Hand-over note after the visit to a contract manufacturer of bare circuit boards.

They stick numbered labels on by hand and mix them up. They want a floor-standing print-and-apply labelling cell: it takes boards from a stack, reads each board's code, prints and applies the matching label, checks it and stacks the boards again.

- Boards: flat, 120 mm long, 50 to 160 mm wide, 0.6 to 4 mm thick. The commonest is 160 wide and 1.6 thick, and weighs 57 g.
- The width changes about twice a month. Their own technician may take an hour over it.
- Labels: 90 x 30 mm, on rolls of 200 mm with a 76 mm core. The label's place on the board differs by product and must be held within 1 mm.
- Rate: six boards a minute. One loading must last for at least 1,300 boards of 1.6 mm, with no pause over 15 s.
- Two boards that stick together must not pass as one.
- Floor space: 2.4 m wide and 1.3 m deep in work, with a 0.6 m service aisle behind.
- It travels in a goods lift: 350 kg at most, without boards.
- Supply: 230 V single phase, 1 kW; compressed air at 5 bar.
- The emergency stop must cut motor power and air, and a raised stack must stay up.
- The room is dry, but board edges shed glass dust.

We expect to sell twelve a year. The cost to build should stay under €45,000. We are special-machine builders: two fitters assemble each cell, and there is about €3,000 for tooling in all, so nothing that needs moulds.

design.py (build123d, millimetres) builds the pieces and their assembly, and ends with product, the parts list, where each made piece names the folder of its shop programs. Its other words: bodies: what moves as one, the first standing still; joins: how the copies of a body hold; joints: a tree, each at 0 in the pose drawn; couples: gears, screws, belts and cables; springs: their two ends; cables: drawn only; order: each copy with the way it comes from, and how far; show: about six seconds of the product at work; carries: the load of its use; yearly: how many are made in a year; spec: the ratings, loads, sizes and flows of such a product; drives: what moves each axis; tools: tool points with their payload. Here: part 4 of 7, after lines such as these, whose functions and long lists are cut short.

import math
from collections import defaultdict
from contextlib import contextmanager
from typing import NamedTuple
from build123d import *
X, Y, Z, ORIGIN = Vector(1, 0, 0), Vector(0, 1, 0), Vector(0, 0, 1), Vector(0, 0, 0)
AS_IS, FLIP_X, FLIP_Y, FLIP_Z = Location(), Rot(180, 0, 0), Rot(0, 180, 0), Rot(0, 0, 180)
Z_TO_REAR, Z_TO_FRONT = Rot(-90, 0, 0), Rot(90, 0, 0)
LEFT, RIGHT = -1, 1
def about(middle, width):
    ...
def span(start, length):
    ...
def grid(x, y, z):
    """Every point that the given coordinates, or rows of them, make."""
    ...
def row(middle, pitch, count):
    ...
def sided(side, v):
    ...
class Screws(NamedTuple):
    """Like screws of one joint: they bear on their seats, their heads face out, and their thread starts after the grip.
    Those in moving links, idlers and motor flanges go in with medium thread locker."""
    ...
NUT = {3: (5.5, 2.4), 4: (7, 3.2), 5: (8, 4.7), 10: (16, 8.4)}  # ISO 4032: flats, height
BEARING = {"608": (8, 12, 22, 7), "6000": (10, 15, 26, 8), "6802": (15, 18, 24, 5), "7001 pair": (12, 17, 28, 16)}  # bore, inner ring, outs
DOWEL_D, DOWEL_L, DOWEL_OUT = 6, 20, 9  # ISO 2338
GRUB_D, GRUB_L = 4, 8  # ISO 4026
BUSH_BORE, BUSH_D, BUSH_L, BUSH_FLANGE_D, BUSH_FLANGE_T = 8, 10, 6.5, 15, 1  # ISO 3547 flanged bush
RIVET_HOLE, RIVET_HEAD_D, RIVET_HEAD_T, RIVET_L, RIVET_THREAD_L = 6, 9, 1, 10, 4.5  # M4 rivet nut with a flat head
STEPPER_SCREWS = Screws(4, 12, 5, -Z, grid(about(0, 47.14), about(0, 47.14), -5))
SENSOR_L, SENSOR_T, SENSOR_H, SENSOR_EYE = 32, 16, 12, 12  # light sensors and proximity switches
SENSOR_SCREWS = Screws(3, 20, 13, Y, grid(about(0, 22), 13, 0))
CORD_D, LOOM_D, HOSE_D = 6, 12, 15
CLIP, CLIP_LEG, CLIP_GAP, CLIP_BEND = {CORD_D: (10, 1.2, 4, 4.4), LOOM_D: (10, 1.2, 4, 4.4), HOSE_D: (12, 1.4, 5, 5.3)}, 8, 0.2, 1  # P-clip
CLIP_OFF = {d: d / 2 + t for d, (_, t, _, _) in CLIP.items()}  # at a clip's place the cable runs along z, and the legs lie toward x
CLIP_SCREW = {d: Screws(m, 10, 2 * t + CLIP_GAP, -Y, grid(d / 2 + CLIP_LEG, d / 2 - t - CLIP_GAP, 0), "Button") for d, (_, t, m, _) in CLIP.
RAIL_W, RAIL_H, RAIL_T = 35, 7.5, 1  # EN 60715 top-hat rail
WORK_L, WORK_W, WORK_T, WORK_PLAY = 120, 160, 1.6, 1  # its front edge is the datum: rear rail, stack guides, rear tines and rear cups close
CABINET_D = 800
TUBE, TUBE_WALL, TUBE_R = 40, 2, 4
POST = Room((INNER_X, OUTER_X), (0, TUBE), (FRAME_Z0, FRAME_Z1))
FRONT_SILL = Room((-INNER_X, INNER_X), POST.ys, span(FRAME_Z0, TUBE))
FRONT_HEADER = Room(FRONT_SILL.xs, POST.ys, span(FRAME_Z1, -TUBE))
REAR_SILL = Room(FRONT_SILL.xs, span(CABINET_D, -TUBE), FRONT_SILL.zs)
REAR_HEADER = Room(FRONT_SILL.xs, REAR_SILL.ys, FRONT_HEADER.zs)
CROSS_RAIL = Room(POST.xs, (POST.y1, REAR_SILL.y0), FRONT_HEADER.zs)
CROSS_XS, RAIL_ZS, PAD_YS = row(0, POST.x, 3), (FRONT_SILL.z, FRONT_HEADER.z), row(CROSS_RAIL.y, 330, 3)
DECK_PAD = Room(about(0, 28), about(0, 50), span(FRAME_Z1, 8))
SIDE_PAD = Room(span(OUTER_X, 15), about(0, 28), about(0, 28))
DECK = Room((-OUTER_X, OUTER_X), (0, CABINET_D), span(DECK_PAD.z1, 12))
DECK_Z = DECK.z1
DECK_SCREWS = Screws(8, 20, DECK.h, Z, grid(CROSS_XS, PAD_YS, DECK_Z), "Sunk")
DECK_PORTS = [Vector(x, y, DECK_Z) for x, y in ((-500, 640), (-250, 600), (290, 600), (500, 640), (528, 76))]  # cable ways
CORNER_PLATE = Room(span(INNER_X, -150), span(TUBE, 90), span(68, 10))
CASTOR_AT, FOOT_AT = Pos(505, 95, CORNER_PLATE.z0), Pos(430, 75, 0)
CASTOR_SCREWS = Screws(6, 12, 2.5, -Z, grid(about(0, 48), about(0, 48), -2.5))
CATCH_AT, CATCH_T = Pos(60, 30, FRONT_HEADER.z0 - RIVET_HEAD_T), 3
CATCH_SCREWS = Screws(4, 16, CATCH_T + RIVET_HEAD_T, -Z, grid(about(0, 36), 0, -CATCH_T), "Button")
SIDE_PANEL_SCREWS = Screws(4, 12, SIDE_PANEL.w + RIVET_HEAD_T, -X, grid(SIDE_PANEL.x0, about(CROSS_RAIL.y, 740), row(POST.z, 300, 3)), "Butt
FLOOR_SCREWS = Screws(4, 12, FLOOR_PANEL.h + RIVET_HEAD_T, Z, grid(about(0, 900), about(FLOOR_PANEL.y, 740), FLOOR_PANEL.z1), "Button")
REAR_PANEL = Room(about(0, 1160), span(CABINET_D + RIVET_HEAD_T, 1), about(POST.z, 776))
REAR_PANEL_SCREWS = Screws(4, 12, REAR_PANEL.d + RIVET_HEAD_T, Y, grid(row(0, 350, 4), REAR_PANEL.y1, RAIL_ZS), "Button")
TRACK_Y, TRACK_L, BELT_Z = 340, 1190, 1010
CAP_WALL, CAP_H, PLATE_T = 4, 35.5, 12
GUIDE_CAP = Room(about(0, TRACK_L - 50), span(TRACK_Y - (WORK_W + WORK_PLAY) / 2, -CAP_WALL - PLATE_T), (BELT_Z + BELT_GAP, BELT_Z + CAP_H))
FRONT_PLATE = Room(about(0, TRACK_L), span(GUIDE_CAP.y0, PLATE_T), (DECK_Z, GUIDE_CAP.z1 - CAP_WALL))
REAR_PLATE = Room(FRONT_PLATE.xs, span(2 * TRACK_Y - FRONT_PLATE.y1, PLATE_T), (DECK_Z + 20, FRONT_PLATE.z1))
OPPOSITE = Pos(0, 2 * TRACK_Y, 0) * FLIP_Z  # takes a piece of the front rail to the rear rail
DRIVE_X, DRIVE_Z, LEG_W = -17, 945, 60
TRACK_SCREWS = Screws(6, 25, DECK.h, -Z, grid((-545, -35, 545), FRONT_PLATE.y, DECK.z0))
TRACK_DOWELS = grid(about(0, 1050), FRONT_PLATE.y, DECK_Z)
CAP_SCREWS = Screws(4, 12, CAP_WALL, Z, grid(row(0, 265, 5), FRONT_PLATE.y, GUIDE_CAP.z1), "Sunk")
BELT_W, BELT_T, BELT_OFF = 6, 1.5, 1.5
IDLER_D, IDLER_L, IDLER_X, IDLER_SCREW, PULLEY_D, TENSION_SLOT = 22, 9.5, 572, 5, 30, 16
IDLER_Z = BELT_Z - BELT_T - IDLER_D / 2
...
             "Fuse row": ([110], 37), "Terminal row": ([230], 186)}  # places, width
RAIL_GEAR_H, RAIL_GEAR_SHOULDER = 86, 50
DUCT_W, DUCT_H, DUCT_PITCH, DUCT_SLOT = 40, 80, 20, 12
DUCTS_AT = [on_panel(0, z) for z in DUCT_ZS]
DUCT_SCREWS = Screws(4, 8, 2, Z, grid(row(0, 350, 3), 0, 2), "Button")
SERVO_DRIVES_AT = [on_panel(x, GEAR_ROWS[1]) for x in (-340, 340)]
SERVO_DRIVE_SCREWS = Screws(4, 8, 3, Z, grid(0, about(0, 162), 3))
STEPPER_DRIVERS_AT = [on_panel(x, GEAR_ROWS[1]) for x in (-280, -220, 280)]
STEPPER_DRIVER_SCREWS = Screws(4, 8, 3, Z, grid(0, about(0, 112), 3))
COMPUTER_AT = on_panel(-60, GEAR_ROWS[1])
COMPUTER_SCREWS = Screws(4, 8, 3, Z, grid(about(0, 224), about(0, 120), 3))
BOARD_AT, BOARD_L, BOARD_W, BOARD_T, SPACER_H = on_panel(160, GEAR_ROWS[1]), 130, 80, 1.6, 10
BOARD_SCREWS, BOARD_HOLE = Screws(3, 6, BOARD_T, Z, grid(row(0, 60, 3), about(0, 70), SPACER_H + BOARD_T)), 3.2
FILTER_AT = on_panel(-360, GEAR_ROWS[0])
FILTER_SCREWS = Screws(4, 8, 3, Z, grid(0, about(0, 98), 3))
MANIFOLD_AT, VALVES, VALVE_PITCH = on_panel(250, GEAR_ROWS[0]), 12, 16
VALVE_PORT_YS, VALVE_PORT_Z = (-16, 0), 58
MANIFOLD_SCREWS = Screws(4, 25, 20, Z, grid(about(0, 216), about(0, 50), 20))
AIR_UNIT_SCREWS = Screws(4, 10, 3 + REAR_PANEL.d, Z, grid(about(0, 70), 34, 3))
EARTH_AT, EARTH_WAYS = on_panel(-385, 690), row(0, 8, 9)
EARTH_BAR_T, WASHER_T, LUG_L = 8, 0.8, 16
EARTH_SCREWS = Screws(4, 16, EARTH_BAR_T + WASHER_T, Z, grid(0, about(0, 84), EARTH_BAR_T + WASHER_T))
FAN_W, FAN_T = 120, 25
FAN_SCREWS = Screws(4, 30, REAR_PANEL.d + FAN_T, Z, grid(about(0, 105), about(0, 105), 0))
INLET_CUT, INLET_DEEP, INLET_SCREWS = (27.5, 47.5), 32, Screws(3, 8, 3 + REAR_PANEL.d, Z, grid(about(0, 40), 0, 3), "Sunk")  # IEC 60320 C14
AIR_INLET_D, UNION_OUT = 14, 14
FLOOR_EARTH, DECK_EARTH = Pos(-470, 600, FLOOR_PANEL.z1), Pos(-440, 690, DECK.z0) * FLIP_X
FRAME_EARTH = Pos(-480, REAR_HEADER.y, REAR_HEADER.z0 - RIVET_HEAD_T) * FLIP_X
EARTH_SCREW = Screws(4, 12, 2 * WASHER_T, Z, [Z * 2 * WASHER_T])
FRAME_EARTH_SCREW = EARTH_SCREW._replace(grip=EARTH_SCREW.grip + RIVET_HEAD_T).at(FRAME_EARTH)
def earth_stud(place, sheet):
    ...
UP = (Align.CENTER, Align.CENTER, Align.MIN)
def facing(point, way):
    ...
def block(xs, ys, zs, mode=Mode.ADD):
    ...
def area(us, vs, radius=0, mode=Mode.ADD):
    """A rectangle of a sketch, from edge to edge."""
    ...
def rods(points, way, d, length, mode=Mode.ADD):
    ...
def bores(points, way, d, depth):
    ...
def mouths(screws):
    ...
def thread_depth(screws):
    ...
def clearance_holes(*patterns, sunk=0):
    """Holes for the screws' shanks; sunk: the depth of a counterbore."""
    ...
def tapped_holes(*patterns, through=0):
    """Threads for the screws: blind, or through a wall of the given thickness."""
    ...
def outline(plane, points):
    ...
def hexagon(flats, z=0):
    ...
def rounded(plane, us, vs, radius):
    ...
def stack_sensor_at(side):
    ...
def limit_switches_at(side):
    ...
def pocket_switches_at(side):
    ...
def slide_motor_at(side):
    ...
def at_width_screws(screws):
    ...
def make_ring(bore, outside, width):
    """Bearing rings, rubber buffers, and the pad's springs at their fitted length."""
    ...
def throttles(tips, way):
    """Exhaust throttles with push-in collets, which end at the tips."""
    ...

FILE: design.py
def make_cup_elbow():
    """Its hollow screw clamps the stem in the cup plate's slot."""
    with BuildPart() as elbow:
        extrude(hexagon(10), 2 * CUP_BARB.Z)
        rods([ORIGIN], -Z, CUP_THREAD, CUP_THREAD_L)
        rods([CUP_BARB], -Y, 4, CUP_BARB.Y)
        bores([CUP_BARB], -Y, 2, CUP_BARB.Y)
        bores([-Z * CUP_THREAD_L], Z, 2.4, CUP_THREAD_L + CUP_BARB.Z + 2)
    return elbow.part

def make_suction_cup():
    with BuildPart() as cup:
        revolve(outline(Plane.XZ, [(2, 0), (3.5, 0), (3.5, -3.5), (CUP_D / 2, 0.5 - CUP_H), (CUP_D / 2, -CUP_H), (CUP_D / 2 - 0.6, -CUP_H), (2, -5)]), Axis.Z)
    return cup.part


def make_ejector():
    with BuildPart() as ejector:
        Box(*EJECTOR.size)
        with Locations(EJECTOR.datum):
            block(about(EJECTOR.x - 2, 30), span(EJECTOR.y1, -26), span(EJECTOR.z1, -30))  # vacuum switch and its display
            block(about(EJECTOR.x - 2, 24), span(EJECTOR.y1 - 26, 2), span(EJECTOR.z1 - 6, -11), Mode.SUBTRACT)
            throttles(EJECTOR_PORTS, -Y)
            clearance_holes(EJECTOR_SCREWS)
    return ejector.part


def make_vacuum_branch():
    with BuildPart() as branch:
        Box(*BRANCH.size)
        fillet(branch.edges().filter_by(Axis.Z), 3)
        with Locations(BRANCH.datum):
            clearance_holes(BRANCH_SCREWS)
    return branch.part


def make_clip(d):
    width, t, _, hole = CLIP[d]
    loop, bend, upper, end = (d + t) / 2, CLIP_BEND + t / 2, 1.5 * t + CLIP_GAP, d / 2 + CLIP_LEG + width / 2
    fall = math.degrees(math.asin((CLIP_OFF[d] - upper - bend) / (loop + bend)))
    knee = (loop + bend) * math.cos(math.radians(fall))
    with BuildPart() as clip:
        with BuildLine(Plane.XZ) as band:
            Line((end, t / 2), (0, t / 2))
            CenterArc((0, CLIP_OFF[d]), loop, -90, -270 - fall)
            CenterArc((knee, upper + bend), bend, 180 - fall, 90 + fall)
            Line((knee, upper), (end, upper))
        with BuildSketch(Plane((end, 0, t / 2), Y, -X)):
            Rectangle(width, t)
        sweep(path=band.line)
        bores([X * (d / 2 + CLIP_LEG)], Z, hole, 2 * upper)
        fillet(clip.edges().filter_by(Axis.Z).group_by(Axis.X)[-1], 0.4 * width)
    return clip.part


def make_loom_elbow():
    with BuildPart() as elbow:
        with BuildLine(Plane.XZ) as way:
            FilletPolyline((0, 0), (0, ELBOW_OUT), (ELBOW_L, ELBOW_OUT), radius=ELBOW_R)
        extrude(hexagon(ELBOW_FLATS), ELBOW_NUT_H)
        rods([ORIGIN], -Z, ELBOW_THREAD, ELBOW_THREAD_L)
        for d, mode in ((ELBOW_D, Mode.ADD), (ELBOW_BORE, Mode.SUBTRACT)):
            with BuildSketch() as section:
                Circle(d / 2)
            sweep(section.sketch, way.line, mode=mode)
        bores([ORIGIN], -Z, ELBOW_BORE, ELBOW_THREAD_L)
        bores(grid(ELBOW_L, 0, ELBOW_OUT), -X, LOOM_D, ELBOW_SOCKET)
        bores([-Z * ELBOW_THREAD_L], Z, LOOM_D, ELBOW_SOCKET)
    return elbow.part


def make_loom_elbow_nut():
    with BuildPart() as nut:
        extrude(hexagon(ELBOW_FLATS), ELBOW_NUT_H)
        Hole(ELBOW_THREAD / 2)
    return nut.part


def make_valve_manifold():
    with BuildPart() as manifold:
        Box(230, 66, MANIFOLD_SCREWS.grip, align=UP)
        with Locations(*grid(row(0, VALVE_PITCH, VALVES), 6, MANIFOLD_SCREWS.grip)):
            Box(VALVE_PITCH - 1, 78, 28, align=UP)
        rods(grid(row(0, VALVE_PITCH, VALVES), VALVE_PORT_YS, VALVE_PORT_Z), -Z, 10, 12)
        clearance_holes(MANIFOLD_SCREWS)
    return manifold.part


def make_air_unit():
    with BuildPart() as air:
        block(about(0, 90), (0, 42), (0, 3))
        block(about(0, 126), about(0, 40), (0, 50))  # lockable valve, filter regulator, and soft-start and dump valve
        rods(grid(0, 0, 28), -Y, 36, 95)
        rods(grid(0, 0, 28), -Y, 8, 107)  # drain
        rods(grid(0, 0, 28), Y, 30, 60)
        rods(grid(0, 0, 50), Z, 38, 18)
        block(about(43, 10), about(0, 34), (50, 66))
        block(about(-48, 22), (20, 42), about(30, 22))  # solenoid
        rods(grid(63, 0, 25), X, 14, 20)  # the works' air comes in here
        clearance_holes(AIR_UNIT_SCREWS, sunk=50)
    return air.part


def make_silencer():
    with BuildPart() as silencer:
        rods([ORIGIN], Z, 16, 26)
        chamfer(silencer.edges().sort_by(Axis.Z)[-1], 2)
        rods([ORIGIN], -Z, 8, 12)
    return silencer.part


def make_air_inlet():
    with BuildPart() as union:
        extrude(hexagon(19), 6)
        rods([Z * UNION_OUT], -Z, AIR_INLET_D, 34)
        Hole(4)
    return union.part


def make_air_inlet_nut():
    with BuildPart() as nut:
        extrude(hexagon(19), 5)
        Hole(AIR_INLET_D / 2)
    return nut.part


# ---- Bought: printer
def printer_side(xs, z0, wall=0):
    """The printer's side view with its rounded top, drawn out over xs."""
    with BuildSketch(PRINTER.middle(Plane.YZ).offset(xs[0] - PRINTER.x)) as side:
        area((PRINTER.y0 + wall, PRINTER.y1 - wall), (z0, PRINTER.z1 - wall))
        fillet(side.vertices().group_by(Axis.Y)[-1], PRINTER_R - wall)
    extrude(side.sketch, xs[1] - xs[0], mode=Mode.SUBTRACT if wall else Mode.ADD)


def make_printer_case():
    with BuildPart() as case:
        printer_side((PRINTER.x0, PRINTER_WALL_X), PRINTER.z0)
        fillet([e for e in case.faces().sort_by(Axis.X)[0].edges() if e.center().Z > 1 - PRINTER.h / 2], 8)
        with Locations(PRINTER.datum):
            block((PRINTER_WALL_X, PRINTER.x1), PRINTER.ys, (PRINTER.z0, PRINTER_FLOOR_Z))
            block((PRINTER_WALL_X, PRINTER.x1), span(PRINTER.y0, PRINTER_APRON_T), (PRINTER.z0, PRINTER_TRAY_Z))
            for room in (DISPLAY, KEYPAD):
                block(room.xs, room.ys, room.zs, Mode.SUBTRACT)
            rods(grid(row(PANEL_X, 22, 3), PRINTER.y0, LAMP_Z), -Y, 8, 1.5)
            for z in PRINTER_GROOVE_ZS:
                block(KEYPAD.xs, span(PRINTER.y0, SEAM_W), about(z, 2 * SEAM_W), Mode.SUBTRACT)
            block((PRINTER.x0, PRINTER_WALL_X), about(BEZEL_Y, SEAM_W), span(PRINTER.z1, -SEAM_W), Mode.SUBTRACT)
            block(span(PRINTER.x0, SEAM_W), about(BEZEL_Y, SEAM_W), PRINTER.zs, Mode.SUBTRACT)
            rods([AERIAL_AT], Z, AERIAL_D, AERIAL_H)
            bores([PLATEN_AT], -X, 8.1, 10)
            for screws in (PRINTER_SCREWS, JET_BAR_SCREWS):
                tapped_holes(screws, through=thread_depth(screws))
    return case.part


def make_printer_cover():
    with BuildPart() as cover:
        printer_side((PRINTER_WALL_X, PRINTER.x1), PRINTER_FLOOR_Z)
        printer_side((PRINTER_WALL_X, PRINTER.x1 - 2), PRINTER_FLOOR_Z, 2)
        with Locations(PRINTER.datum):
            block((PRINTER_WALL_X, PRINTER.x1), span(PRINTER.y0, PRINTER_APRON_T), (PRINTER.z0, PRINTER_TRAY_Z), Mode.SUBTRACT)
            block(PRINTER_WINDOW.xs, span(PRINTER.y0, 3), (PRINTER_TRAY_Z, PRINTER_WINDOW.z1), Mode.SUBTRACT)
    return cover.part


def make_printer_window():
    with BuildPart() as window:
        Box(*PRINTER_WINDOW.size)
    return window.part


def make_printer_display():
    with BuildPart() as display:
        Box(*DISPLAY.size)
    return display.part


def make_printer_keypad():
    with BuildPart() as keypad:
        Box(*KEYPAD.size)
        with BuildSketch(Plane.XZ), GridLocations(32, 16, 2, 3):
            RectangleRounded(24, 9, 3)
        extrude(amount=KEYPAD.d)
    return keypad.part


def make_print_mechanism():
    reach = WEB_XS[1] + 8 - PRINTER_WALL_X
    with BuildPart() as mechanism, Locations(PRINTER.datum):
        block(span(PRINTER_WALL_X, 3), about(PRINTER.y, PRINTER.d - 18), (PRINTER_FLOOR_Z, PRINTER.z1 - 14))  # centre wall
        block(span(PRINTER_WALL_X, reach), span(PRINTER.y0 + 9, 44), span(PLATEN_AT.Z + PLATEN_D / 2 + 0.2, 24))  # thermal head
        block(WEB_XS, (LABEL_PAD.y1 + 1, PRINTER.y0 + 11), span(PAD_FACE.z0 - 0.5, -2))  # peel plate
        block((PRINTER_WALL_X, WEB_XS[0]), span(PRINTER.y0 + 4, 7), span(PAD_FACE.z0 - 0.5, -2))
        rods(RIBBONS_AT, X, RIBBON_CORE, reach)
        rods([REWIND_AT], X, 40, reach)
        rods([REWIND_AT], X, 90, 5)
        rods([ROLL_AT], X, ROLL_CORE, reach)
        rods([PLATEN_AT + Vector(0, 85, 42)], X, 12, reach)  # web guide
        bores([PLATEN_AT], X, 8.1, 3)
    return mechanism.part


def make_platen():
    with BuildPart() as platen:
        rods([-X * 9.9], X, 8, 20)
        rods([X * (WEB_XS[0] - PRINTER_WALL_X)], X, PLATEN_D, WEB_XS[1] - WEB_XS[0])
    return platen.part


# ---- Bought: sensors, console and deck
def make_sensor(lens):
    """A light sensor looks along z; a proximity switch feels along y."""
    with BuildPart() as sensor:
        block(about(0, SENSOR_L), (0, SENSOR_T), about(0, SENSOR_H))
        if lens:
            bores([Vector(0, SENSOR_EYE, SENSOR_H / 2)], -Z, 6, 0.5)
        clearance_holes(SENSOR_SCREWS, sunk=SENSOR_T)
    return sensor.part


def make_sheet_sensor():
    with BuildPart() as sensor:
        rods([Z * 4], -Z, SHEET_SENSOR_D, SHEET_SENSOR_L + 4)
        extrude(hexagon(17), 4)
    return sensor.part


def make_sheet_amplifier():
    with BuildPart() as amplifier:
        Box(*AMPLIFIER.size)
        fillet(amplifier.edges().filter_by(Axis.Y), 3)
        rods([ORIGIN], -Y, 18, AMPLIFIER.d / 2 + 5)
        with Locations(AMPLIFIER.datum):
            clearance_holes(BRIDGE_SCREWS)
    return amplifier.part


def make_code_reader():
    with BuildPart() as reader:
        Box(*READER.size)
        fillet(reader.edges().filter_by(Axis.Y), 2)
        block(about(0, 32), about(0, 12), span(-READER.h / 2, 1), Mode.SUBTRACT)  # scan window
        with Locations(READER.datum):
            clearance_holes(READER_SCREWS, sunk=READER.d)
    return reader.part


def make_camera():
    with BuildPart() as camera:
        Box(*CAMERA.size)
        fillet(camera.edges(), 3)
        rods([ORIGIN], -Z, 30, CAMERA.h / 2 + 6)
        bores([-Z * (CAMERA.h / 2 + 6)], Z, 24, 3)
        with Locations(CAMERA.datum):
            rods([CAMERA_SOCKET], Y, 14, 12)
            tapped_holes(CAMERA_SCREWS, through=thread_depth(CAMERA_SCREWS))
    return camera.part


def make_screen():
    with BuildPart() as screen:
        Box(*SCREEN.size)
        with Locations(SCREEN.datum):
            tapped_holes(SCREEN_SCREWS, through=thread_depth(SCREEN_SCREWS))
    return screen.part


def switch_barrel():
    rods([ORIGIN], -Z, BARREL_D, BARREL_L)
    rods([ORIGIN], Z, 29, 7)


def make_selector():
    with BuildPart() as selector:
        switch_barrel()
        Box(7, 25, 24, rotation=(0, 0, 40), align=UP)
    return selector.part


def make_key_switch():
    with BuildPart() as switch:
        switch_barrel()
        rods([ORIGIN], Z, 19, 15)
        extrude(rounded(Plane.YZ, about(0, 24), (14, 38), 8), 1.2, both=True)
    return switch.part


def make_emergency_stop():
    with BuildPart() as button:
        rods([Z * 18], Z, 36, 14)
        fillet(button.edges().sort_by(Axis.Z)[-1], 7)
        rods([ORIGIN], Z, 20, 18)
        switch_barrel()
    return button.part


def make_isolator():
    with BuildPart() as handle:
        switch_barrel()
        extrude(rounded(Plane.XY, about(0, 60), about(0, 60), 6), 8)
        rods([ORIGIN], Z, 52, 18)
        Box(12, 52, 34, align=UP)
        bores(grid(-6, about(0, 28), 26), X, 8, 12)  # for padlocks
    return handle.part


def make_contact_block():
    with BuildPart() as contacts:
        rods([ORIGIN], -Z, 29, 8)
        block(about(0, 30), about(0, 40), (-CONTACTS_L, -8))
        bores([ORIGIN], -Z, BARREL_D, BARREL_L)
    return contacts.part


def make_tower_body():
    with BuildPart() as tower:
        Cylinder(27, TOWER_SCREWS.grip, align=UP)
        Cylinder(15, 30, align=UP)
        Cylinder(11, TOWER_BODY_ZS[0], align=UP)
        rods([Z * TOWER_BODY_ZS[0]], Z, TOWER_D, TOWER_BODY_ZS[1] - TOWER_BODY_ZS[0])
        for z in row(TOWER_BODY_ZS[1] - 42, 6, 3):  # buzzer slots
            block((2, 19), (-TOWER_D, -8), about(z, 3), Mode.SUBTRACT)
        clearance_holes(TOWER_SCREWS)
    return tower.part


def make_tower_tier(height):
    with BuildPart() as tier:
        Cylinder(TOWER_D / 2, height, align=UP)
        chamfer(tier.edges().sort_by(Axis.Z)[-1], 1)
    return tier.part


def make_button_box():
    with BuildPart() as case:
        Box(*BUTTON_BOX.size)
        fillet(case.edges().filter_by(Axis.Z), 4)
        chamfer(case.faces().sort_by(Axis.Z)[-1].edges(), 1.5)
        with Locations(BUTTON_BOX.datum):
            rods(BUTTONS_AT, -Z, 34, 5)
            clearance_holes(BUTTON_BOX_SCREWS, sunk=BUTTON_BOX.h)
    return case.part


def make_button():
    with BuildPart() as button:
        Cylinder(14, 6, align=UP)
        fillet(button.edges().sort_by(Axis.Z)[-1], 2)
    return button.part


def make_keyboard():
    w, d, front, rear = KEYBOARD.w, KEYBOARD.d, 10, KEYBOARD.h
    with BuildPart() as keyboard:
        extrude(outline(Plane.YZ, [(-d / 2, 0), (d / 2, 0), (d / 2, rear), (-d / 2, front)]), w / 2, both=True)
        fillet(keyboard.edges().filter_by(Axis.Z), 6)
        with BuildSketch(Plane((0, 0, (front + rear) / 2), X, (0, front - rear, d))):
            with Locations((0, KEY_PITCH / 2)), GridLocations(KEY_PITCH, KEY_PITCH, 15, 5):
                Rectangle(KEY_PITCH - 3, KEY_PITCH - 3)
            with Locations(*[(k * KEY_PITCH, -2.5 * KEY_PITCH) for k in range(-7, 8) if abs(k) > 2]):
                Rectangle(KEY_PITCH - 3, KEY_PITCH - 3)
            area(about(0, 5 * KEY_PITCH - 3), about(-2.5 * KEY_PITCH, KEY_PITCH - 3))
        extrude(amount=4, both=True)
    return keyboard.part


def make_mouse():
    with BuildPart() as mouse:
        for height, fullness, shift in ((0, 0.94, 0), (0.25, 1, 0), (0.55, 0.9, 2), (0.8, 0.68, 6), (0.95, 0.38, 9), (1, 0.14, 10)):
            with BuildSketch(Plane.XY.offset(height * MOUSE.h)), Locations((shift, 0)):
                Ellipse(fullness * MOUSE.w / 2, fullness * MOUSE.d / 2)
        loft()
        rods([Vector(-28, -3, 15)], Y, 20, 6)  # wheel
    return mouse.part


def make_basket():
    w, d, h, rim = BASKET.w, BASKET.d, BASKET.h, 8
    with BuildPart() as basket:
        extrude(rounded(Plane.XY.offset(h), about(0, w), about(0, d), 16), -7)
        for wall, mode in ((0, Mode.ADD), (BASKET_WALL, Mode.SUBTRACT)):
            levels = ((wall, 2 * (rim + wall + BASKET_TAPER)), (h, 2 * (rim + wall)))
            loft([rounded(Plane.XY.offset(z), about(0, w - less), about(0, d - less), 12 - wall) for z, less in levels], mode=mode)
        for plane, count in ((Plane.XZ, 11), (Plane.YZ, 4)):
            with BuildSketch(plane), Locations((0, h / 2)), GridLocations(*BASKET_PITCH, count, 5):
                Rectangle(8, 10)
            extrude(amount=w, both=True, mode=Mode.SUBTRACT)
    return basket.part


def make_boards(count):
    with BuildPart() as boards:
        Box(WORK_L, WORK_W, count * WORK_T, align=UP)
    return boards.part


# ---- Bought: control gear
def make_mounting_rail():
    with BuildPart() as rail:
        with BuildSketch(Plane.YZ):
            area(about(0, 27), (0, RAIL_H))
            area(about(0, RAIL_W), span(RAIL_H, -RAIL_T))
            area(about(0, 27 - 2 * RAIL_T), (RAIL_T, RAIL_H), mode=Mode.SUBTRACT)
        extrude(amount=GEAR_L / 2, both=True)
        clearance_holes(MOUNTING_RAIL_SCREWS)
    return rail.part


def make_rail_gear(name, terminals):
    """A stepped housing that clips over the rail's edges, with two rows of terminal screws."""
    width = RAIL_GEAR[name][1]
    with BuildPart() as gear:
        with BuildSketch(Plane.YZ):
            area(about(0, RAIL_GEAR_H), (4, RAIL_GEAR_SHOULDER))
            area(about(0, 45), (4, RAIL_GEAR_SHOULDER + 24))
            area(about(0, RAIL_W - 1), (0, RAIL_H), mode=Mode.SUBTRACT)
            area(about(0, RAIL_W), span(RAIL_H, -RAIL_T), mode=Mode.SUBTRACT)
        extrude(amount=width / 2, both=True)
        with Locations(*grid(row(0, width / terminals, terminals), about(0, 68), RAIL_GEAR_SHOULDER)):
            Box(0.6 * width / terminals, 7, 8, mode=Mode.SUBTRACT)
    return gear.part


def make_duct():
    with BuildPart() as duct:
        Box(GEAR_L, DUCT_W, DUCT_H, align=UP)
        block(about(0, GEAR_L), about(0, DUCT_W - 3), (DUCT_SCREWS.grip, DUCT_H), Mode.SUBTRACT)
        with Locations(*grid(row(0, DUCT_PITCH, GEAR_L // DUCT_PITCH), 0, 8)):
            Box(DUCT_SLOT, DUCT_W, DUCT_H, align=UP, mode=Mode.SUBTRACT)
        clearance_holes(DUCT_SCREWS)
    return duct.part


def make_duct_lid():
    with BuildPart() as lid:
        block(about(0, GEAR_L), about(0, DUCT_W + 3), (-5, 1.5))
        block(about(0, GEAR_L), about(0, DUCT_W), (-5, 0), Mode.SUBTRACT)
    return lid.part


def make_eared_case(size, screws, fins=0):
    """A case on a base plate whose ears take the screws; the grooves are those of its heat sink."""
    w, h, deep = size
    with BuildPart() as case:
        Box(w, h, deep, align=UP)
        Box(max(w, 2 * screws.seats[-1].X + 10), max(h, 2 * screws.seats[-1].Y + 10), screws.grip, align=UP)
        if fins:
            with Locations(*grid(w / 2, 0, row(deep / 2, deep / (fins + 2), fins))):
                Box(16, h, 4, mode=Mode.SUBTRACT)
        block(about(0, w / 3), about(0, 0.7 * h), span(deep, 8))  # sockets
        clearance_holes(screws)
    return case.part


def make_supply(size, screws):
    w, length, deep = size
    with BuildPart() as supply:
        Box(w, length, deep, align=UP)
        with Locations(*grid(row(0, 9.5, 7), length / 2 - 8, deep)):  # terminals
            Box(8, 12, 16, mode=Mode.SUBTRACT)
        with Locations(*grid(0, row(-10, 10, 10), deep)):  # vents
            Box(w - 30, 4, 2, mode=Mode.SUBTRACT)
        tapped_holes(screws, through=thread_depth(screws))
    return supply.part


def make_earth_bar():
    with BuildPart() as bar:
        Box(10, 96, EARTH_BAR_T, align=UP)
        bores(grid(0, EARTH_WAYS, EARTH_BAR_T), -Z, 4, 1)
        clearance_holes(EARTH_SCREWS)
    return bar.part


def make_toothed_washer():
    return make_ring(4.3, 8, WASHER_T)


def make_earth_lug():
    with BuildPart() as lug:
        Cylinder(4, WASHER_T, align=UP)
        block(about(0, 4), (0, LUG_L), (0, WASHER_T))
        rods([Vector(0, LUG_L, 2.2)], -Y, 4, LUG_L / 2)
        Hole(4.3 / 2)
    return lug.part


def make_board_spacer():
    with BuildPart() as spacer:
        extrude(hexagon(5.5), SPACER_H)
        rods([ORIGIN], -Z, BOARD_SCREWS.d, 6)
        bores([Z * SPACER_H], -Z, BOARD_SCREWS.d, 6)
    return spacer.part


def make_fan():
    with BuildPart() as fan:
        with BuildSketch(Plane.XY.offset(-REAR_PANEL.d)):
            RectangleRounded(FAN_W, FAN_W, 6)
            Circle(FAN_W / 2 - 2.5, mode=Mode.SUBTRACT)
            Circle(21)
            with PolarLocations(38, 7):  # blades and struts
                Rectangle(41, 2, rotation=12)
        extrude(amount=-FAN_T)
        clearance_holes(FAN_SCREWS)
    return fan.part


def make_mains_inlet():
    with BuildPart() as inlet:
        extrude(rounded(Plane.XY, about(0, 50), about(0, 51.5), 8), 3)
        block(about(0, INLET_CUT[0] - 0.6), about(0, INLET_CUT[1] - 0.6), (-INLET_DEEP, 0))
        block(about(0, 24), about(-12, 16), (-14, 3), Mode.SUBTRACT)
        block(about(0, 18), about(15, 12), (3, 7))
        clearance_holes(INLET_SCREWS)
    return inlet.part


# ---- Where each copy sits, what it moves with, and when it goes in
PLACES, BODIES, JOINS, ORDER = defaultdict(list), defaultdict(list), [], []
benches = [ORDER]


def last(piece):
    return f"{piece}-{len(PLACES[piece])}"


def copies(piece, places, body):
    names = []
    for place in places if isinstance(places, list) else [places]:
        PLACES[piece].append(place)
        names.append(last(piece))
    BODIES[body] += names
    return names


def step(names, way, travel, **more):
    straight = {} if {"path", "in_place"} & set(more) else {"from": [round(v, 6) for v in way], "travel": travel}
    benches[-1].append({"put": names, **straight, **more})
    return names


def put(piece, places, way=Z, travel=60, body="frame", **more):
    return step(copies(piece, places, body), way, travel, **more)


def put_unit(way, travel, *parts):
    """The parts of one bought unit, each as (piece, place, body)."""
    return step([name for part in parts for name in copies(*part)], way, travel)


def fasten(*patterns, body="frame", **more):
    for s in patterns:
        put(f"{s.head} screw M{s.d}x{s.length}", [facing(p, s.out) for p in s.seats], s.out, s.length + 2, body, **more)


def join(kind, names, *others):
    JOINS.extend([name, other, kind] for name in names for other in others)


@contextmanager
def built_aside(name, way=Z, travel=100, **more):
    benches.append([])
    yield
    steps = benches.pop()
    benches[-1].append({"group": name, "steps": steps})
    step(["@" + name], way, travel, **more)


def put_bearing(size, place, way, housing, shaft, travel=30):
    return put_unit(way, travel, (f"Bearing {size} outer", place, housing), (f"Bearing {size} inner", place, shaft))


def set_rivet_nuts(screws):
    """Each is upset in the wall of the frame's tube that it stands on."""
    sizes = {"Post": POST, "Front sill": FRONT_SILL, "Front header": FRONT_HEADER, "Rear sill": REAR_SILL, "Rear header": REAR_HEADER}
    tubes = [(f"{piece}-{k}", place.position, room.size) for piece, room in sizes.items() for k, place in enumerate(PLACES[piece], 1)]
    nuts = put("Rivet nut", [facing(p, screws.out) for p in mouths(screws)], screws.out, 2 * RIVET_L)
    for nut, p in zip(nuts, mouths(screws)):
        join("crimp", [nut], *[name for name, middle, size in tubes if all(abs(v) < s / 2 for v, s in zip(p - screws.out - middle, size))])


def fit_earth(place, sheet=0, body="frame"):
    """A lug on a toothed washer: on a stud through a sheet, or else under a screw."""
    inward = EARTH_SCREW.at(place).out
    if sheet:
        fasten(earth_stud(place, sheet), body=body)
    for k, piece in enumerate(("Toothed washer", "Earth lug")):
        put(piece, place * Pos(0, 0, k * WASHER_T), inward, body=body)
    if sheet:
        put("Nut M4", place * Pos(0, 0, EARTH_SCREW.grip), inward, body=body)
    else:
        fasten(EARTH_SCREW.at(place), path=[[0, 0, -2 * TUBE]])


def fit_frame():
    corner_turns = {(RIGHT, POST.y): AS_IS, (LEFT, POST.y): FLIP_Y, (RIGHT, REAR_SILL.y): FLIP_X, (LEFT, REAR_SILL.y): FLIP_Z}
    post, rail, cross = {}, {}, {}

    def stand(side, y, way):
        post[side, y], = put("Post", Pos(side * POST.x, y, POST.z) * corner_turns[side, y], way)

    stand(RIGHT, POST.y, Z)
    for name, room in (("Front sill", FRONT_SILL), ("Front header", FRONT_HEADER)):
        rail[room.y, room.z], = put(name, room.at, -Y)
    stand(LEFT, POST.y, -X)
    for p in grid(CROSS_XS, CROSS_RAIL.y, RAIL_ZS):
        cross[p.X, p.Z], = put("Cross rail", Pos(p), Y)
    for name, room in (("Rear sill", REAR_SILL), ("Rear header", REAR_HEADER)):
        rail[room.y, room.z], = put(name, room.at, Y)
    for side in (RIGHT, LEFT):
        stand(side, REAR_SILL.y, Y)
    for (side, y), name in post.items():  # MIG
        join("weld", [name], *[rail[y, z] for z in RAIL_ZS], *[cross[side * POST.x, z] for z in RAIL_ZS])
    for (y, z), name in rail.items():
        join("weld", [name], cross[0, z])
    for p in DECK_SCREWS.seats:
        join("weld", put("Deck pad", Pos(p.X, p.Y, DECK_PAD.z)), cross[p.X, CROSS_RAIL.z])
    for p in mouths(GEAR_PANEL_SCREWS):
        join("weld", put("Deck pad", Pos(p + Y * DECK_PAD.h / 2) * Z_TO_REAR, Y), rail[REAR_SILL.y, RAIL_ZS[p.Z > POST.z]])
    for side in (LEFT, RIGHT):
        for p in SIDE_SCREWS.seats:
            join("weld", put("Side pad", Pos(side * SIDE_PAD.x, p.Y, p.Z), X * side), cross.get((side * POST.x, p.Z)) or post[side, p.Y])
    in_corner = lambda side, y, p: Vector(side * p.X, p.Y if y == POST.y else CABINET_D - p.Y, p.Z)
    for (side, y), turn in corner_turns.items():
        plate = put("Corner plate", Pos(in_corner(side, y, CORNER_PLATE.at.position)) * turn)
        join("weld", plate, rail[y, FRONT_SILL.z], cross[side * POST.x, FRONT_SILL.z])
    for side, y in corner_turns:
        castor_at, foot_at = (Pos(in_corner(side, y, place.position)) for place in (CASTOR_AT, FOOT_AT))
        put("Castor", castor_at, -Z)
        fasten(CASTOR_SCREWS.at(castor_at))
        put("Levelling foot", foot_at, -Z)
        put("Nut M10", foot_at * Pos(0, 0, CORNER_PLATE.z1))  # locked from above, through the floor panel
    for screws in (FLOOR_SCREWS, REAR_PANEL_SCREWS, FRAME_EARTH_SCREW, *[s.on(side) for s in (SIDE_PANEL_SCREWS, CATCH_SCREWS.at(CATCH_AT)) for side in (LEFT, RIGHT)]):
        set_rivet_nuts(screws)
    put("Deck", DECK.at)
    fasten(DECK_SCREWS)
    join("press", put("Dowel", [Pos(p + Z * (DOWEL_OUT - DOWEL_L)) for p in TRACK_DOWELS + STAND_DOWELS[LEFT] + STAND_DOWELS[RIGHT]]), "Deck-1")
    put("Deck grommet", [Pos(p) for p in DECK_PORTS])
    for place in (DECK_EARTH, FRAME_EARTH):
        fit_earth(place)


def fit_belt_parts(name, body, plate, inward, place):
    """Bed, idlers, belt and guide cap of one rail. The endless belt is looped over its wheels with the first idler slack."""
    inner, outer = plate.ys[::-1] if inward.Y > 0 else plate.ys
    put("Belt bed", place * BELT_BED.at, inward, body=body)
    fasten(BED_SCREWS.at(place), body=body)
    for k, (x, z) in enumerate(IDLERS):
        seat = Vector(x, inner, z)
        put_unit(inward, 30, ("Idler sleeve", facing(seat, inward), body), ("Idler wheel", facing(seat, inward), f"{name} idler {k + 1}"))
        fasten(Screws(IDLER_SCREW, 20 if k else 30, IDLER_L, inward, [seat + inward * IDLER_L]), body=body)
    put("Nut M5", facing((IDLERS[0][0], outer, IDLER_Z), -inward), -inward, body=body)
    put("Belt", Pos(Vector(0, inner, IDLER_Z) + inward * (BELT_OFF + BELT_W / 2)), body=body, in_place="threaded")
    put("Guide cap", place * GUIDE_CAP.at, body=body)
    fasten(CAP_SCREWS.at(place), body=body)


def fit_finger(place, screws, way, fixed, body):
    with built_aside(body, way, 60):
        put_unit(Z, 40, ("Compact cylinder", place, fixed), ("Compact rod", place, body))
        put("Finger", place * FINGER.at, FINGER_SCREW.at(place).out, body=body)
        fasten(FINGER_SCREW.at(place), body=body)
    fasten(screws, body=fixed)


def fit_stepper(place, body, shaft):
    """A stepper whose shaft points to the front, with its coupling."""
    coupling = put("Small coupling", place * Pos(0, 0, 10), Y, body=body)
    put_unit(Y, 40, ("Stepper", place, "frame"), ("Stepper shaft", place, body))
    fasten(STEPPER_SCREWS.at(place))
    join("clamp", coupling, shaft, last("Stepper shaft"))


def fit_bridge():
    with built_aside("bridge", -Y, 80):
        put("Bridge post", BRIDGE_POST.at)
        put("Bridge plate", BRIDGE_PLATE.at)
        put("Bridge plate", Pos(0, 0, BRIDGE_PLATE.h - BRIDGE_H) * BRIDGE_PLATE.at, -Z)
        fasten(BRIDGE_TOP_SCREWS, BRIDGE_FOOT_SCREWS)
    put("Sheet amplifier", AMPLIFIER.at, -Y)
    fasten(BRIDGE_SCREWS)
    put("Sheet sensor", Pos(SHEET_SENSOR_AT))
    put("Sheet sender", Pos(SHEET_SENDER_AT) * FLIP_X, -Z)

def fit_track():
    front_axis, rear_axis = Pos(DRIVE_X, FRONT_PLATE.y1, DRIVE_Z) * Z_TO_REAR, Pos(DRIVE_X, REAR_PLATE.y0, DRIVE_Z) * Z_TO_FRONT
    stations = [Pos(x, 0, 0) for x in WIDTH_XS]
    with built_aside("front rail"):
        put("Front track plate", FRONT_PLATE.at)
        with built_aside("cross shaft", Y, 30):
            shaft, = put("Cross shaft", front_axis, body="track")
            put("Front pulley", front_axis, -Y, body="track")
            put("Set screw M4x8", front_axis * facing((0, HEXAGON / 2 + GRUB_L, PULLEY_SCREW_Z), Y), -Z, 15, "track")
            _, nose_ring = put_bearing("608", front_axis * FLIP_X, -Y, "frame", "track")
            join("press", [nose_ring], shaft)
        fit_belt_parts("front", "frame", FRONT_PLATE, Y, AS_IS)
        for place in TRACK_SENSORS:
            put("Light sensor", place, Y)
            fasten(SENSOR_SCREWS.at(place))
        put("Station block", STATION_BLOCK.at, Y)
        fasten(STATION_SCREWS)
        put("Anvil", ANVIL.at)
        fasten(ANVIL_SCREWS)
        fit_finger(STOP_AT, STOP_SCREWS, Z, "frame", "stop")
        fit_bridge()
    fasten(TRACK_SCREWS)
    for place in stations:
        put_unit(Z, 40, ("Width rail", place * Pos(0, WIDTH_RAIL.y, DECK_Z), "frame"), ("Width carriage", place * WIDTH_CARRIAGE_AT, "rear rail"))
        screws = WIDTH_RAIL_SCREWS.at(place)
        fasten(screws._replace(seats=screws.seats[:-1]))
        fasten(screws._replace(seats=screws.seats[-1:]), aside={last("Width carriage"): [0, WIDTH_RAIL.y - RAIL_FOOT.y, 0]})
    with built_aside("rear rail", path=[[0, 75, 0], [0, 0, 200]]):
        plate, = put("Rear track plate", REAR_PLATE.at, body="rear rail")
        outer, inner = put_bearing("6802", rear_axis * Pos(0, 0, -PLATE_T), Y, "rear rail", "sliding pulley")
        join("press", [outer], plate)
        join("press", put("Sliding pulley", rear_axis, -Y, body="sliding pulley"), inner)
        put("Circlip 15", rear_axis * Pos(0, 0, -PLATE_T) * FLIP_X, Y, body="sliding pulley")
        fit_belt_parts("rear", "rear rail", REAR_PLATE, -Y, OPPOSITE)
        fit_finger(PUSHER_AT, PUSHER_SCREWS, Y, "rear rail", "pusher")
        put("Rail foot", [place * RAIL_FOOT.at for place in stations], Y, body="rear rail")
        fasten(*at_width_screws(FOOT_TO_PLATE), body="rear rail")
    fasten(*at_width_screws(FOOT_TO_CARRIAGE), body="rear rail")
    put("Motor bracket", MOTOR_BRACKET.at)
    fasten(MOTOR_BRACKET_SCREWS)
    fit_stepper(TRACK_MOTOR_AT, "track", "Cross shaft-1")


WIDTH_SCREWS = ("left width screw", "right width screw")


def fit_line_shaft():
    put("Box riser", [Pos(x, 0, 0) * BOX_RISER.at for x in WIDTH_XS])
    with built_aside("line shaft"):
        put("Line shaft", Pos(sum(WIDTH_XS) / 2, LINE_Y, WIDTH_Z), body="line shaft")
        put("Shaft steady", STEADY.at, X, 130)
        for x, side, body in zip(WIDTH_XS, (LEFT, RIGHT), WIDTH_SCREWS):
            centre = Pos(x, LINE_Y, WIDTH_Z)
            case, sleeve = (AS_IS, AS_IS) if side == LEFT else (FLIP_Y, FLIP_Z)
            put_unit(X * side, 40, ("Bevel box", centre * case, "frame"), ("Bevel line sleeve", centre * sleeve, "line shaft"), ("Bevel screw sleeve", centre, body))
    fasten(*at_width_screws(BOX_SCREWS), STEADY_SCREWS)


def fit_width_screws():
    for x, body in zip(WIDTH_XS, WIDTH_SCREWS):
        piece = body.capitalize()
        put_unit(Y, 200, (piece, Pos(x, WIDTH_THREAD_YS[0], WIDTH_Z), body), (piece.replace("screw", "nut"), Pos(x, RAIL_FOOT.y1, WIDTH_Z), "rear rail"))
        fasten(WIDTH_NUT_SCREWS.at(Pos(x, 0, 0)), body="rear rail")
        with built_aside(body + " support", Y):
            support, = put("Screw support", Pos(x, 0, 0) * SCREW_SUPPORT.at)
            join("press", put("Plain bush", facing((x, SCREW_SUPPORT.y0, WIDTH_Z), -Y), -Y), support)
        fasten(SUPPORT_SCREWS.at(Pos(x, 0, 0)))
    hub = Pos(WIDTH_XS[0], HANDWHEEL_Y, WIDTH_Z)
    put("Handwheel", hub, Y, body=WIDTH_SCREWS[0])
    put("Set screw M4x8", hub * Pos(HANDWHEEL_GRUB), Z, 15, WIDTH_SCREWS[0])
    put("Thumb screw", Pos(WIDTH_XS[0], WIDTH_CLAMP_Y, WIDTH_Z + BUSH_BORE / 2 + THUMB_L), body="width clamp")


def fit_carriage(name, side):
    body, under = name + " elevator", lambda y: Pos(side * LIFT_X, y, CARRIAGE.z0)
    put("Carriage", CARRIAGE.on(side, FLIP_Y), body=body)
    put("Ball bush", [under(y) for y in SHAFT_YS], -Z, BALL_BUSH_L, body)
    put_unit(-Z, SHAFT_L, ("Ball screw", Pos(side * LIFT_X, LIFT_Y, SHELF.z1), body + " screw"), ("Ball nut", under(LIFT_Y), body))
    fasten(*[BALL_BUSH_SCREWS.at(under(y)) for y in SHAFT_YS], BALL_NUT_SCREWS.at(under(LIFT_Y)), body=body)
    put("Platform", [place * PLATFORM.on(side, FLIP_Y) for place in (AS_IS, REAR_TINE)], X * side, body=body)
    fasten(PLATFORM_SCREWS.on(side), body=body)


def fit_elevator(name, side):
    out, rotor = X * side, name + " elevator screw"
    on_axis = lambda z: Pos(side * LIFT_X, LIFT_Y, z) * (FLIP_Z if side == LEFT else AS_IS)
    dowels = lambda points: [facing(sided(side, p) + out * (DOWEL_OUT - DOWEL_L), out) for p in points]
    with built_aside(name + " elevator", out):
        plate, = put("Side plate", SIDE_PLATE.on(side))
        join("press", put("Dowel", [Pos(sided(side, p) + Z * (DOWEL_OUT - DOWEL_L)) for p in MOTOR_PLATE_DOWELS]), plate)
        join("press", put("Dowel", dowels(SHELF_DOWELS), -out), plate)
        put("Shelf", SHELF.on(side, FLIP_Y), out)
        fasten(SHELF_SCREWS.on(side))
        put("Shelf bracket", [Pos(0, y, 0) * SHELF_BRACKET.on(side, FLIP_Z) for y in (0, SHELF.y1)], out)
        fasten(BRACKET_SCREWS.on(side), *[screws.on(side) for screws in SHELF_END_SCREWS])
        for place in limit_switches_at(side):
            put("Proximity switch", place, out)
            fasten(SENSOR_SCREWS.at(place))
        shaft_feet = [Pos(side * LIFT_X, y, SHELF.z1) for y in SHAFT_YS]
        shafts = put("Guide shaft", [Pos(side * LIFT_X, y, SHAFT_Z) for y in SHAFT_YS])
        fasten(SHAFT_FOOT_SCREWS.on(side))
        buffers = put("Lower buffer", shaft_feet, Z, SHAFT_L + 10)
        with built_aside(name + " carriage", Z, SHAFT_L + 20):
            fit_carriage(name, side)
        _, foot_ring = put_bearing("6000", on_axis(SHELF.z1) * FLIP_X, -Z, "frame", rotor)
        put("Circlip 10", on_axis(SHELF.z1 - BEARING["6000"][3]) * FLIP_X, -Z, body=rotor)
        buffers = buffers + put("Upper buffer", [Pos(side * LIFT_X, y, MOTOR_PLATE.z0) * FLIP_X for y in SHAFT_YS], Z, 80)
        JOINS.extend([buffer, shaft, "press"] for buffer, shaft in zip(buffers, 2 * shafts))
        put("Bearing block", BEARING_BLOCK.on(side, FLIP_Z), Z, 120)
        join("press", put("Dowel", dowels(BLOCK_DOWELS), -out), plate)
        fasten(BLOCK_SCREWS.on(side))
        _, top_ring = put_bearing("7001 pair", on_axis(SCREW_SHOULDER_Z), Z, "frame", rotor, 80)
        join("press", [foot_ring, top_ring], last("Ball screw"))
        put("Bearing retainer", RETAINER.on(side))
        fasten(RETAINER_SCREWS.on(side))
        put("Lock nut", on_axis(BEARING_BLOCK.z1), body=rotor)
        coupling = put("Coupling", on_axis(COUPLING_Z), body=rotor)
        put("Motor plate", MOTOR_PLATE.on(side, FLIP_Z))
        fasten(MOTOR_PLATE_SCREWS.on(side), SHAFT_TOP_SCREWS.on(side))
        put_unit(Z, 50, ("Servo", on_axis(MOTOR_PLATE.z1), "frame"), ("Servo shaft", on_axis(MOTOR_PLATE.z1), rotor))
        fasten(SERVO_SCREWS.at(on_axis(MOTOR_PLATE.z1)))
        join("clamp", coupling, last("Ball screw"), last("Servo shaft"))
        with built_aside(name + " stack sensor", -Y, 80):
            put("Sensor arm", SENSOR_ARM.on(side))
            put("Light sensor", stack_sensor_at(side))
            fasten(SENSOR_SCREWS.at(stack_sensor_at(side)))
        fasten(SENSOR_ARM_SCREWS.on(side))
        put("Switch rail", SWITCH_RAIL.on(side))
        fasten(SWITCH_RAIL_SCREWS.on(side))
        for place in pocket_switches_at(side):
            put("Proximity switch", place)
            fasten(SENSOR_SCREWS.at(place))
    fasten(SIDE_SCREWS.on(side))


def fit_magazine(name, side):
    body, under_the_arm = name + " magazine", [[0, 0, 60], [side * 350, 0, 0]]
    with built_aside(name + " slide"):
        place = SLIDE.on(side)
        put_unit(Z, 40, ("Slide rail", place, "frame"), ("Slide screw", place, body + " screw"), ("Slide table", place, body))
        fit_stepper(slide_motor_at(side), body + " screw", last("Slide screw"))
    fasten(SLIDE_SCREWS.on(side), path=under_the_arm)
    put("Saddle", [Pos(0, y, 0) * SADDLE.on(side) for y in SADDLE_YS], body=body)
    put("Magazine floor", MAGAZINE_FLOOR.on(side, FLIP_Z), X * side, 200, body)
    fasten(*[SADDLE_SCREWS.at(Pos(0, y, 0)).on(side) for y in SADDLE_YS], body=body, path=under_the_arm)
    for k, place in enumerate([Pos(0, y, 0) for y in GUIDE_YS], 1):
        with built_aside(f"{name} guide {k}", path=[[0, 0, 10], [side * 350, 0, 0]]):
            put("Guide foot", place * GUIDE_FOOT.on(side, FLIP_Z), body=body)
            put("Stack guide", place * STACK_GUIDE.on(side, FLIP_Z), body=body)
            fasten(*[screws.at(place).on(side) for screws in GUIDE_SCREWS], body=body)
        fasten(GUIDE_FOOT_SCREWS.at(place).on(side), body=body)


def fit_clip(piece, d, place, body="frame"):
    screw = CLIP_SCREW[d].at(place)
    put(piece, place * Pos(0, CLIP_OFF[d], 0) * Z_TO_FRONT, screw.out, 20, body)
    fasten(screw, body=body)


def fit_arm(name, side, stand, arm_at, plate, head_x, clip_at):
    traverse, lift, head = name + " traverse", name + " lift", Pos(head_x, 0, 0)
    with built_aside(name + " arm", Z, 300):
        put(name.capitalize() + " stand", stand.at)
        put_unit(-Y, 60, ("Traverse cylinder", arm_at, "frame"), ("Traverse slider", arm_at * SLIDER_AT, traverse))
        fasten(ARM_SCREWS.at(arm_at))
        put(name.capitalize() + " head plate", head * plate.at, -Y, body=traverse)
        fasten(SLIDER_SCREWS.at(arm_at), body=traverse)
        put_unit(-Y, 60, ("Lift cylinder", head * LIFT_BODY.at, traverse), ("Lift yoke", head * LIFT_YOKE.at, lift))
        fasten(LIFT_BODY_SCREWS.at(head), body=traverse)
        put("Ejector", head * EJECTOR.at, -Y, body=traverse)
        fasten(EJECTOR_SCREWS.at(head), body=traverse)
        fit_clip("Loom clip", LOOM_D, head * clip_at, traverse)
        with built_aside(name + " cups", -Z):
            put("Cup plate", head * CUP_PLATE.at, body=lift)
            for p in grid(CUP_XS, CUP_YS, CUP_PLATE.z0):
                stem = head * Pos(p) * (FLIP_Z if p.Y > TRACK_Y else AS_IS)
                put_unit(-Z, 30, ("Cup stem", stem, lift), ("Suction cup", stem * Pos(0, 0, -CUP_STEM_L), lift))
                put("Cup elbow", stem * Pos(0, 0, CUP_PLATE.h), body=lift)
            put("Vacuum branch", head * BRANCH.at, body=lift)
            fasten(BRANCH_SCREWS.at(head), body=lift)
            put("Cup spacer", head * CUP_SPACER.at, body=lift)
        fasten(CUP_PLATE_SCREWS.at(head), body=lift)
    fasten(STAND_SCREWS.on(side))


def fit_drawer():
    for x in CHEEK_XS:
        put("Riser cheek", Pos(x, 0, 0) * CHEEK.at)
        carriages = [place for place in DRAWER_CARRIAGES_AT if place.position.X == x]
        _, front, _ = put_unit(Z, 40, ("Drawer rail", Pos(x, CHEEK.y, CHEEK.z1), "frame"), ("Drawer carriage", carriages, "printer"))
        screws = DRAWER_RAIL_SCREWS.at(Pos(x, 0, 0))
        fasten(screws._replace(seats=screws.seats[1:]))
        fasten(screws._replace(seats=screws.seats[:1]), aside={front: [0, 35, 0]})
    for place in DRAWER_STOPS_AT:
        put("Drawer stop", place * DRAWER_STOP.at, -X)
        fasten(DRAWER_STOP_SCREWS.at(place))
    put("Nut M5", facing(mouths(DRAWER_TRIM_SCREW)[0], -Y), -Y)
    fasten(DRAWER_TRIM_SCREW)
    put("Printer riser", RISER.at, body="printer")
    fasten(*[DRAWER_SCREWS.at(place) for place in DRAWER_CARRIAGES_AT], body="printer")
    put("Drawer lug", DRAWER_LUG.at, -X, body="printer")
    fasten(DRAWER_LUG_SCREWS, body="printer")
    put("Thumb screw", facing(DRAWER_CLAMP - X * THUMB_L, -X), -X, body="drawer clamp")


def fit_printer():
    with built_aside("printer", Z, 300):
        fit_drawer()
        on_spindle = lambda p: facing((WEB_XS[0], p.Y, p.Z), X)
        parts = {"Printer case": PRINTER.at, "Printer cover": PRINTER.at, "Print mechanism": PRINTER.at, "Printer window": PRINTER_WINDOW.at, "Printer display": DISPLAY.at,
                 "Printer keypad": KEYPAD.at, "Label roll": on_spindle(ROLL_AT), "Ribbon roll": [on_spindle(p) for p in RIBBONS_AT]}
        put_unit(Z, 200, *[(piece, place, "printer") for piece, place in parts.items()], ("Platen", Pos(PLATEN_AT), "platen"))
        fasten(PRINTER_SCREWS, body="printer")
        put("Air jet bar", JET_BAR.at, -Y, body="printer")
        fasten(JET_BAR_SCREWS, body="printer")
        put("Air fitting", facing((JET_BAR.x0, JET_BAR.y, JET_BAR.z), -X), -X, body="printer")
    fasten(*[CHEEK_FOOT_SCREWS.at(Pos(x, 0, 0)) for x in CHEEK_XS])
    with built_aside("shuttle", Z, 300):
        put("Shuttle stand", SHUTTLE_STAND.at)
        put_unit(-X, 40, ("Shuttle cylinder", SHUTTLE.at, "frame"), ("Shuttle yoke", SHUTTLE_YOKE.at, "shuttle"))
        fasten(SHUTTLE_SCREWS)
    fasten(SHUTTLE_STAND_SCREWS)
    for place in CORD_CLIPS_AT:
        fit_clip("Cord clip", CORD_D, place)


def fit_applicator():
    put("Applicator arm", APPLICATOR_ARM.at, -Y, body="shuttle")
    fasten(APPLICATOR_SCREWS, body="shuttle")
    on_rod = lambda y: facing((SHUTTLE_STAND.x, y, STOP_ROD_Z), Y)
    put("Nut M5", on_rod(APPLICATOR_ARM.y1), body="shuttle")
    put("Stop rod", on_rod(APPLICATOR_ARM.y0), Y, 100, "shuttle")
    stop_y = SHUTTLE_STAND.y0 + SHUTTLE_EAR_L + SHUTTLE_STROKE
    join("press", put("Stop buffer", on_rod(stop_y), Y, body="shuttle"), "Stop rod-1")
    for k in range(2):
        put("Nut M5", on_rod(stop_y + STOP_BUFFER_T + k * NUT[STOP_ROD_D][1]), Y, body="shuttle")
    with built_aside("tamp", -Y):
        put_unit(Z, 40, ("Tamp cylinder", TAMP.at, "shuttle"), ("Tamp yoke", TAMP_YOKE.at, "tamp"))
        with built_aside("pad holder", -Z, 60):
            put("Pad holder", PAD_HOLDER.at, body="tamp")
            put("Pad pin", [Pos(p) for p in PAD_PINS], body="pad")
        fasten(HOLDER_SCREWS, body="tamp")
        put("Pad spring", [Pos(p) for p in PAD_PINS], -Z, body="tamp")
        put("Label pad", LABEL_PAD.at, -Z, body="pad")
        put("Air fitting", facing(PAD_PORT, -X), -X, body="pad")
        put("Pad face", PAD_FACE.at, -Z, body="pad")
        fasten(PAD_FACE_SCREWS, body="pad")
    fasten(TAMP_SCREWS, body="shuttle")


def fit_readers():
    for k, (stand, rod, reach, rise) in enumerate(zip(READER_STANDS, ("Reader rod", "Long reader rod"), READER_REACHES, READER_RISES)):
        back, clamp, tip = READER_PLATE_SCREW.at(stand).out, stand * Pos(0, 0, rise), stand * Pos(0, reach, rise)
        reader = tip if k == 0 else tip * Pos(2 * READER.x, 2 * READER_PLATE.y, 0) * FLIP_Z  # both readers sit on the front of their plates
        with built_aside(f"reader stand {k + 1}", Z, 400):
            post, = put("Reader post", stand * Pos(0, 0, DECK_Z))
            join("clamp", put("Reader clamp", clamp * READER_CLAMP.at, Z, 150), post)
            fasten(READER_CLAMP_SCREW.at(clamp))
            put(rod, tip * facing((READER_ROD_X, READER_PLATE.y0, READER_Z), -Y), back)
            put("Thumb screw", clamp * Pos(READER_ROD_X, 0, READER_Z + READER_ROD_D / 2 + THUMB_L))
            put("Reader plate", tip * READER_PLATE.at, back)
            fasten(READER_PLATE_SCREW.at(tip))
            put("Code reader", reader * READER.at, -Y)
            fasten(READER_SCREWS.at(reader))
        fasten(READER_POST_SCREW.at(stand))
    with built_aside("camera stand"):
        put("Camera post", CAMERA_POST.at)
        put("Camera riser", CAMERA_RISER.at, -Y)
        fasten(CAMERA_RISER_SCREWS)
        put("Camera arm", CAMERA_ARM.at)
        fasten(CAMERA_ARM_SCREWS)
        put("Camera", CAMERA.at, -X)
        fasten(CAMERA_SCREWS)
        fit_clip("Hose clip", HOSE_D, HOSE_CLIP_AT)
    fasten(CAMERA_POST_SCREWS)


def fit_console():
    put("Pole foot", POLE_FOOT_AT)
    fasten(POLE_FOOT_SCREWS.at(POLE_FOOT_AT))
    levels = [Pos(0, 0, z) for z in POLE_CLAMP_ZS]
    with built_aside("console"):
        put("Console", CONSOLE.at)
        clamps = put("Pole clamp", [level * POLE_CLAMP.at for level in levels], X)
        fasten(*[CONSOLE_SCREWS.at(level) for level in levels])
        put("Screen", SCREEN.at, Y, 100)
        fasten(SCREEN_SCREWS)
        for piece, place in (("Selector", SELECTOR_AT), ("Key switch", KEY_SWITCH_AT), ("Emergency stop", EMERGENCY_AT)):
            put(piece, place, -Y)
            put(piece + " contacts", place * Pos(0, 0, -CONSOLE_T), Y, 100)
        join("clamp", put("Pole", POLE_FOOT_AT * Pos(0, 0, POLE_FOOT_T), Z, 720), *clamps)
        fasten(*[POLE_CLAMP_SCREW.at(level) for level in levels])
        join("press", put("Pole grommet", Pos(POLE_END_X, POLE_Y, POLE_END_Z), path=[[0, 0, -15], [0, CONSOLE.d, 0]]), "Pole-1")
        with built_aside("console cover", Y):
            cover, = put("Console cover", CONSOLE_COVER.at)
            for s in COVER_SCREWS:
                join("press", put("Clinch nut", [facing(p - s.out * CONSOLE_T, -s.out) for p in mouths(s)], -s.out), cover)
        fasten(*COVER_SCREWS)
    put("Dog screw", [POLE_FOOT_AT * facing((0, POLE_D / 2 + GRUB_L, z), Y) for z in POLE_GRUB_ZS], Y)
    tiers = [(piece, TOWER_AT * Pos(0, 0, TOWER_BODY_ZS[1] + k * LENS_H), "frame") for k, piece in enumerate(("Green lens", "Amber lens", "Red lens", "Tower cap"))]
    put_unit(Z, 60, ("Tower body", TOWER_AT, "frame"), *tiers)
    fasten(TOWER_SCREWS.at(TOWER_AT))
    put_unit(Z, 60, ("Button box", BUTTON_BOX.at, "frame"), ("Start button", Pos(BUTTONS_AT[0]), "frame"), ("Stop button", Pos(BUTTONS_AT[1]), "frame"))
    fasten(BUTTON_BOX_SCREWS)

PANEL_GEAR = {
    "Mounting rail": ([MOUNTING_RAIL_AT], MOUNTING_RAIL_SCREWS), "Duct": (DUCTS_AT, DUCT_SCREWS), "Servo drive": (SERVO_DRIVES_AT, SERVO_DRIVE_SCREWS),
    "Stepper driver": (STEPPER_DRIVERS_AT, STEPPER_DRIVER_SCREWS), "Computer": ([COMPUTER_AT], COMPUTER_SCREWS), "Mains filter": ([FILTER_AT], FILTER_SCREWS),
    "Valve manifold": ([MANIFOLD_AT], MANIFOLD_SCREWS), "Earth bar": ([EARTH_AT], EARTH_SCREWS),
}
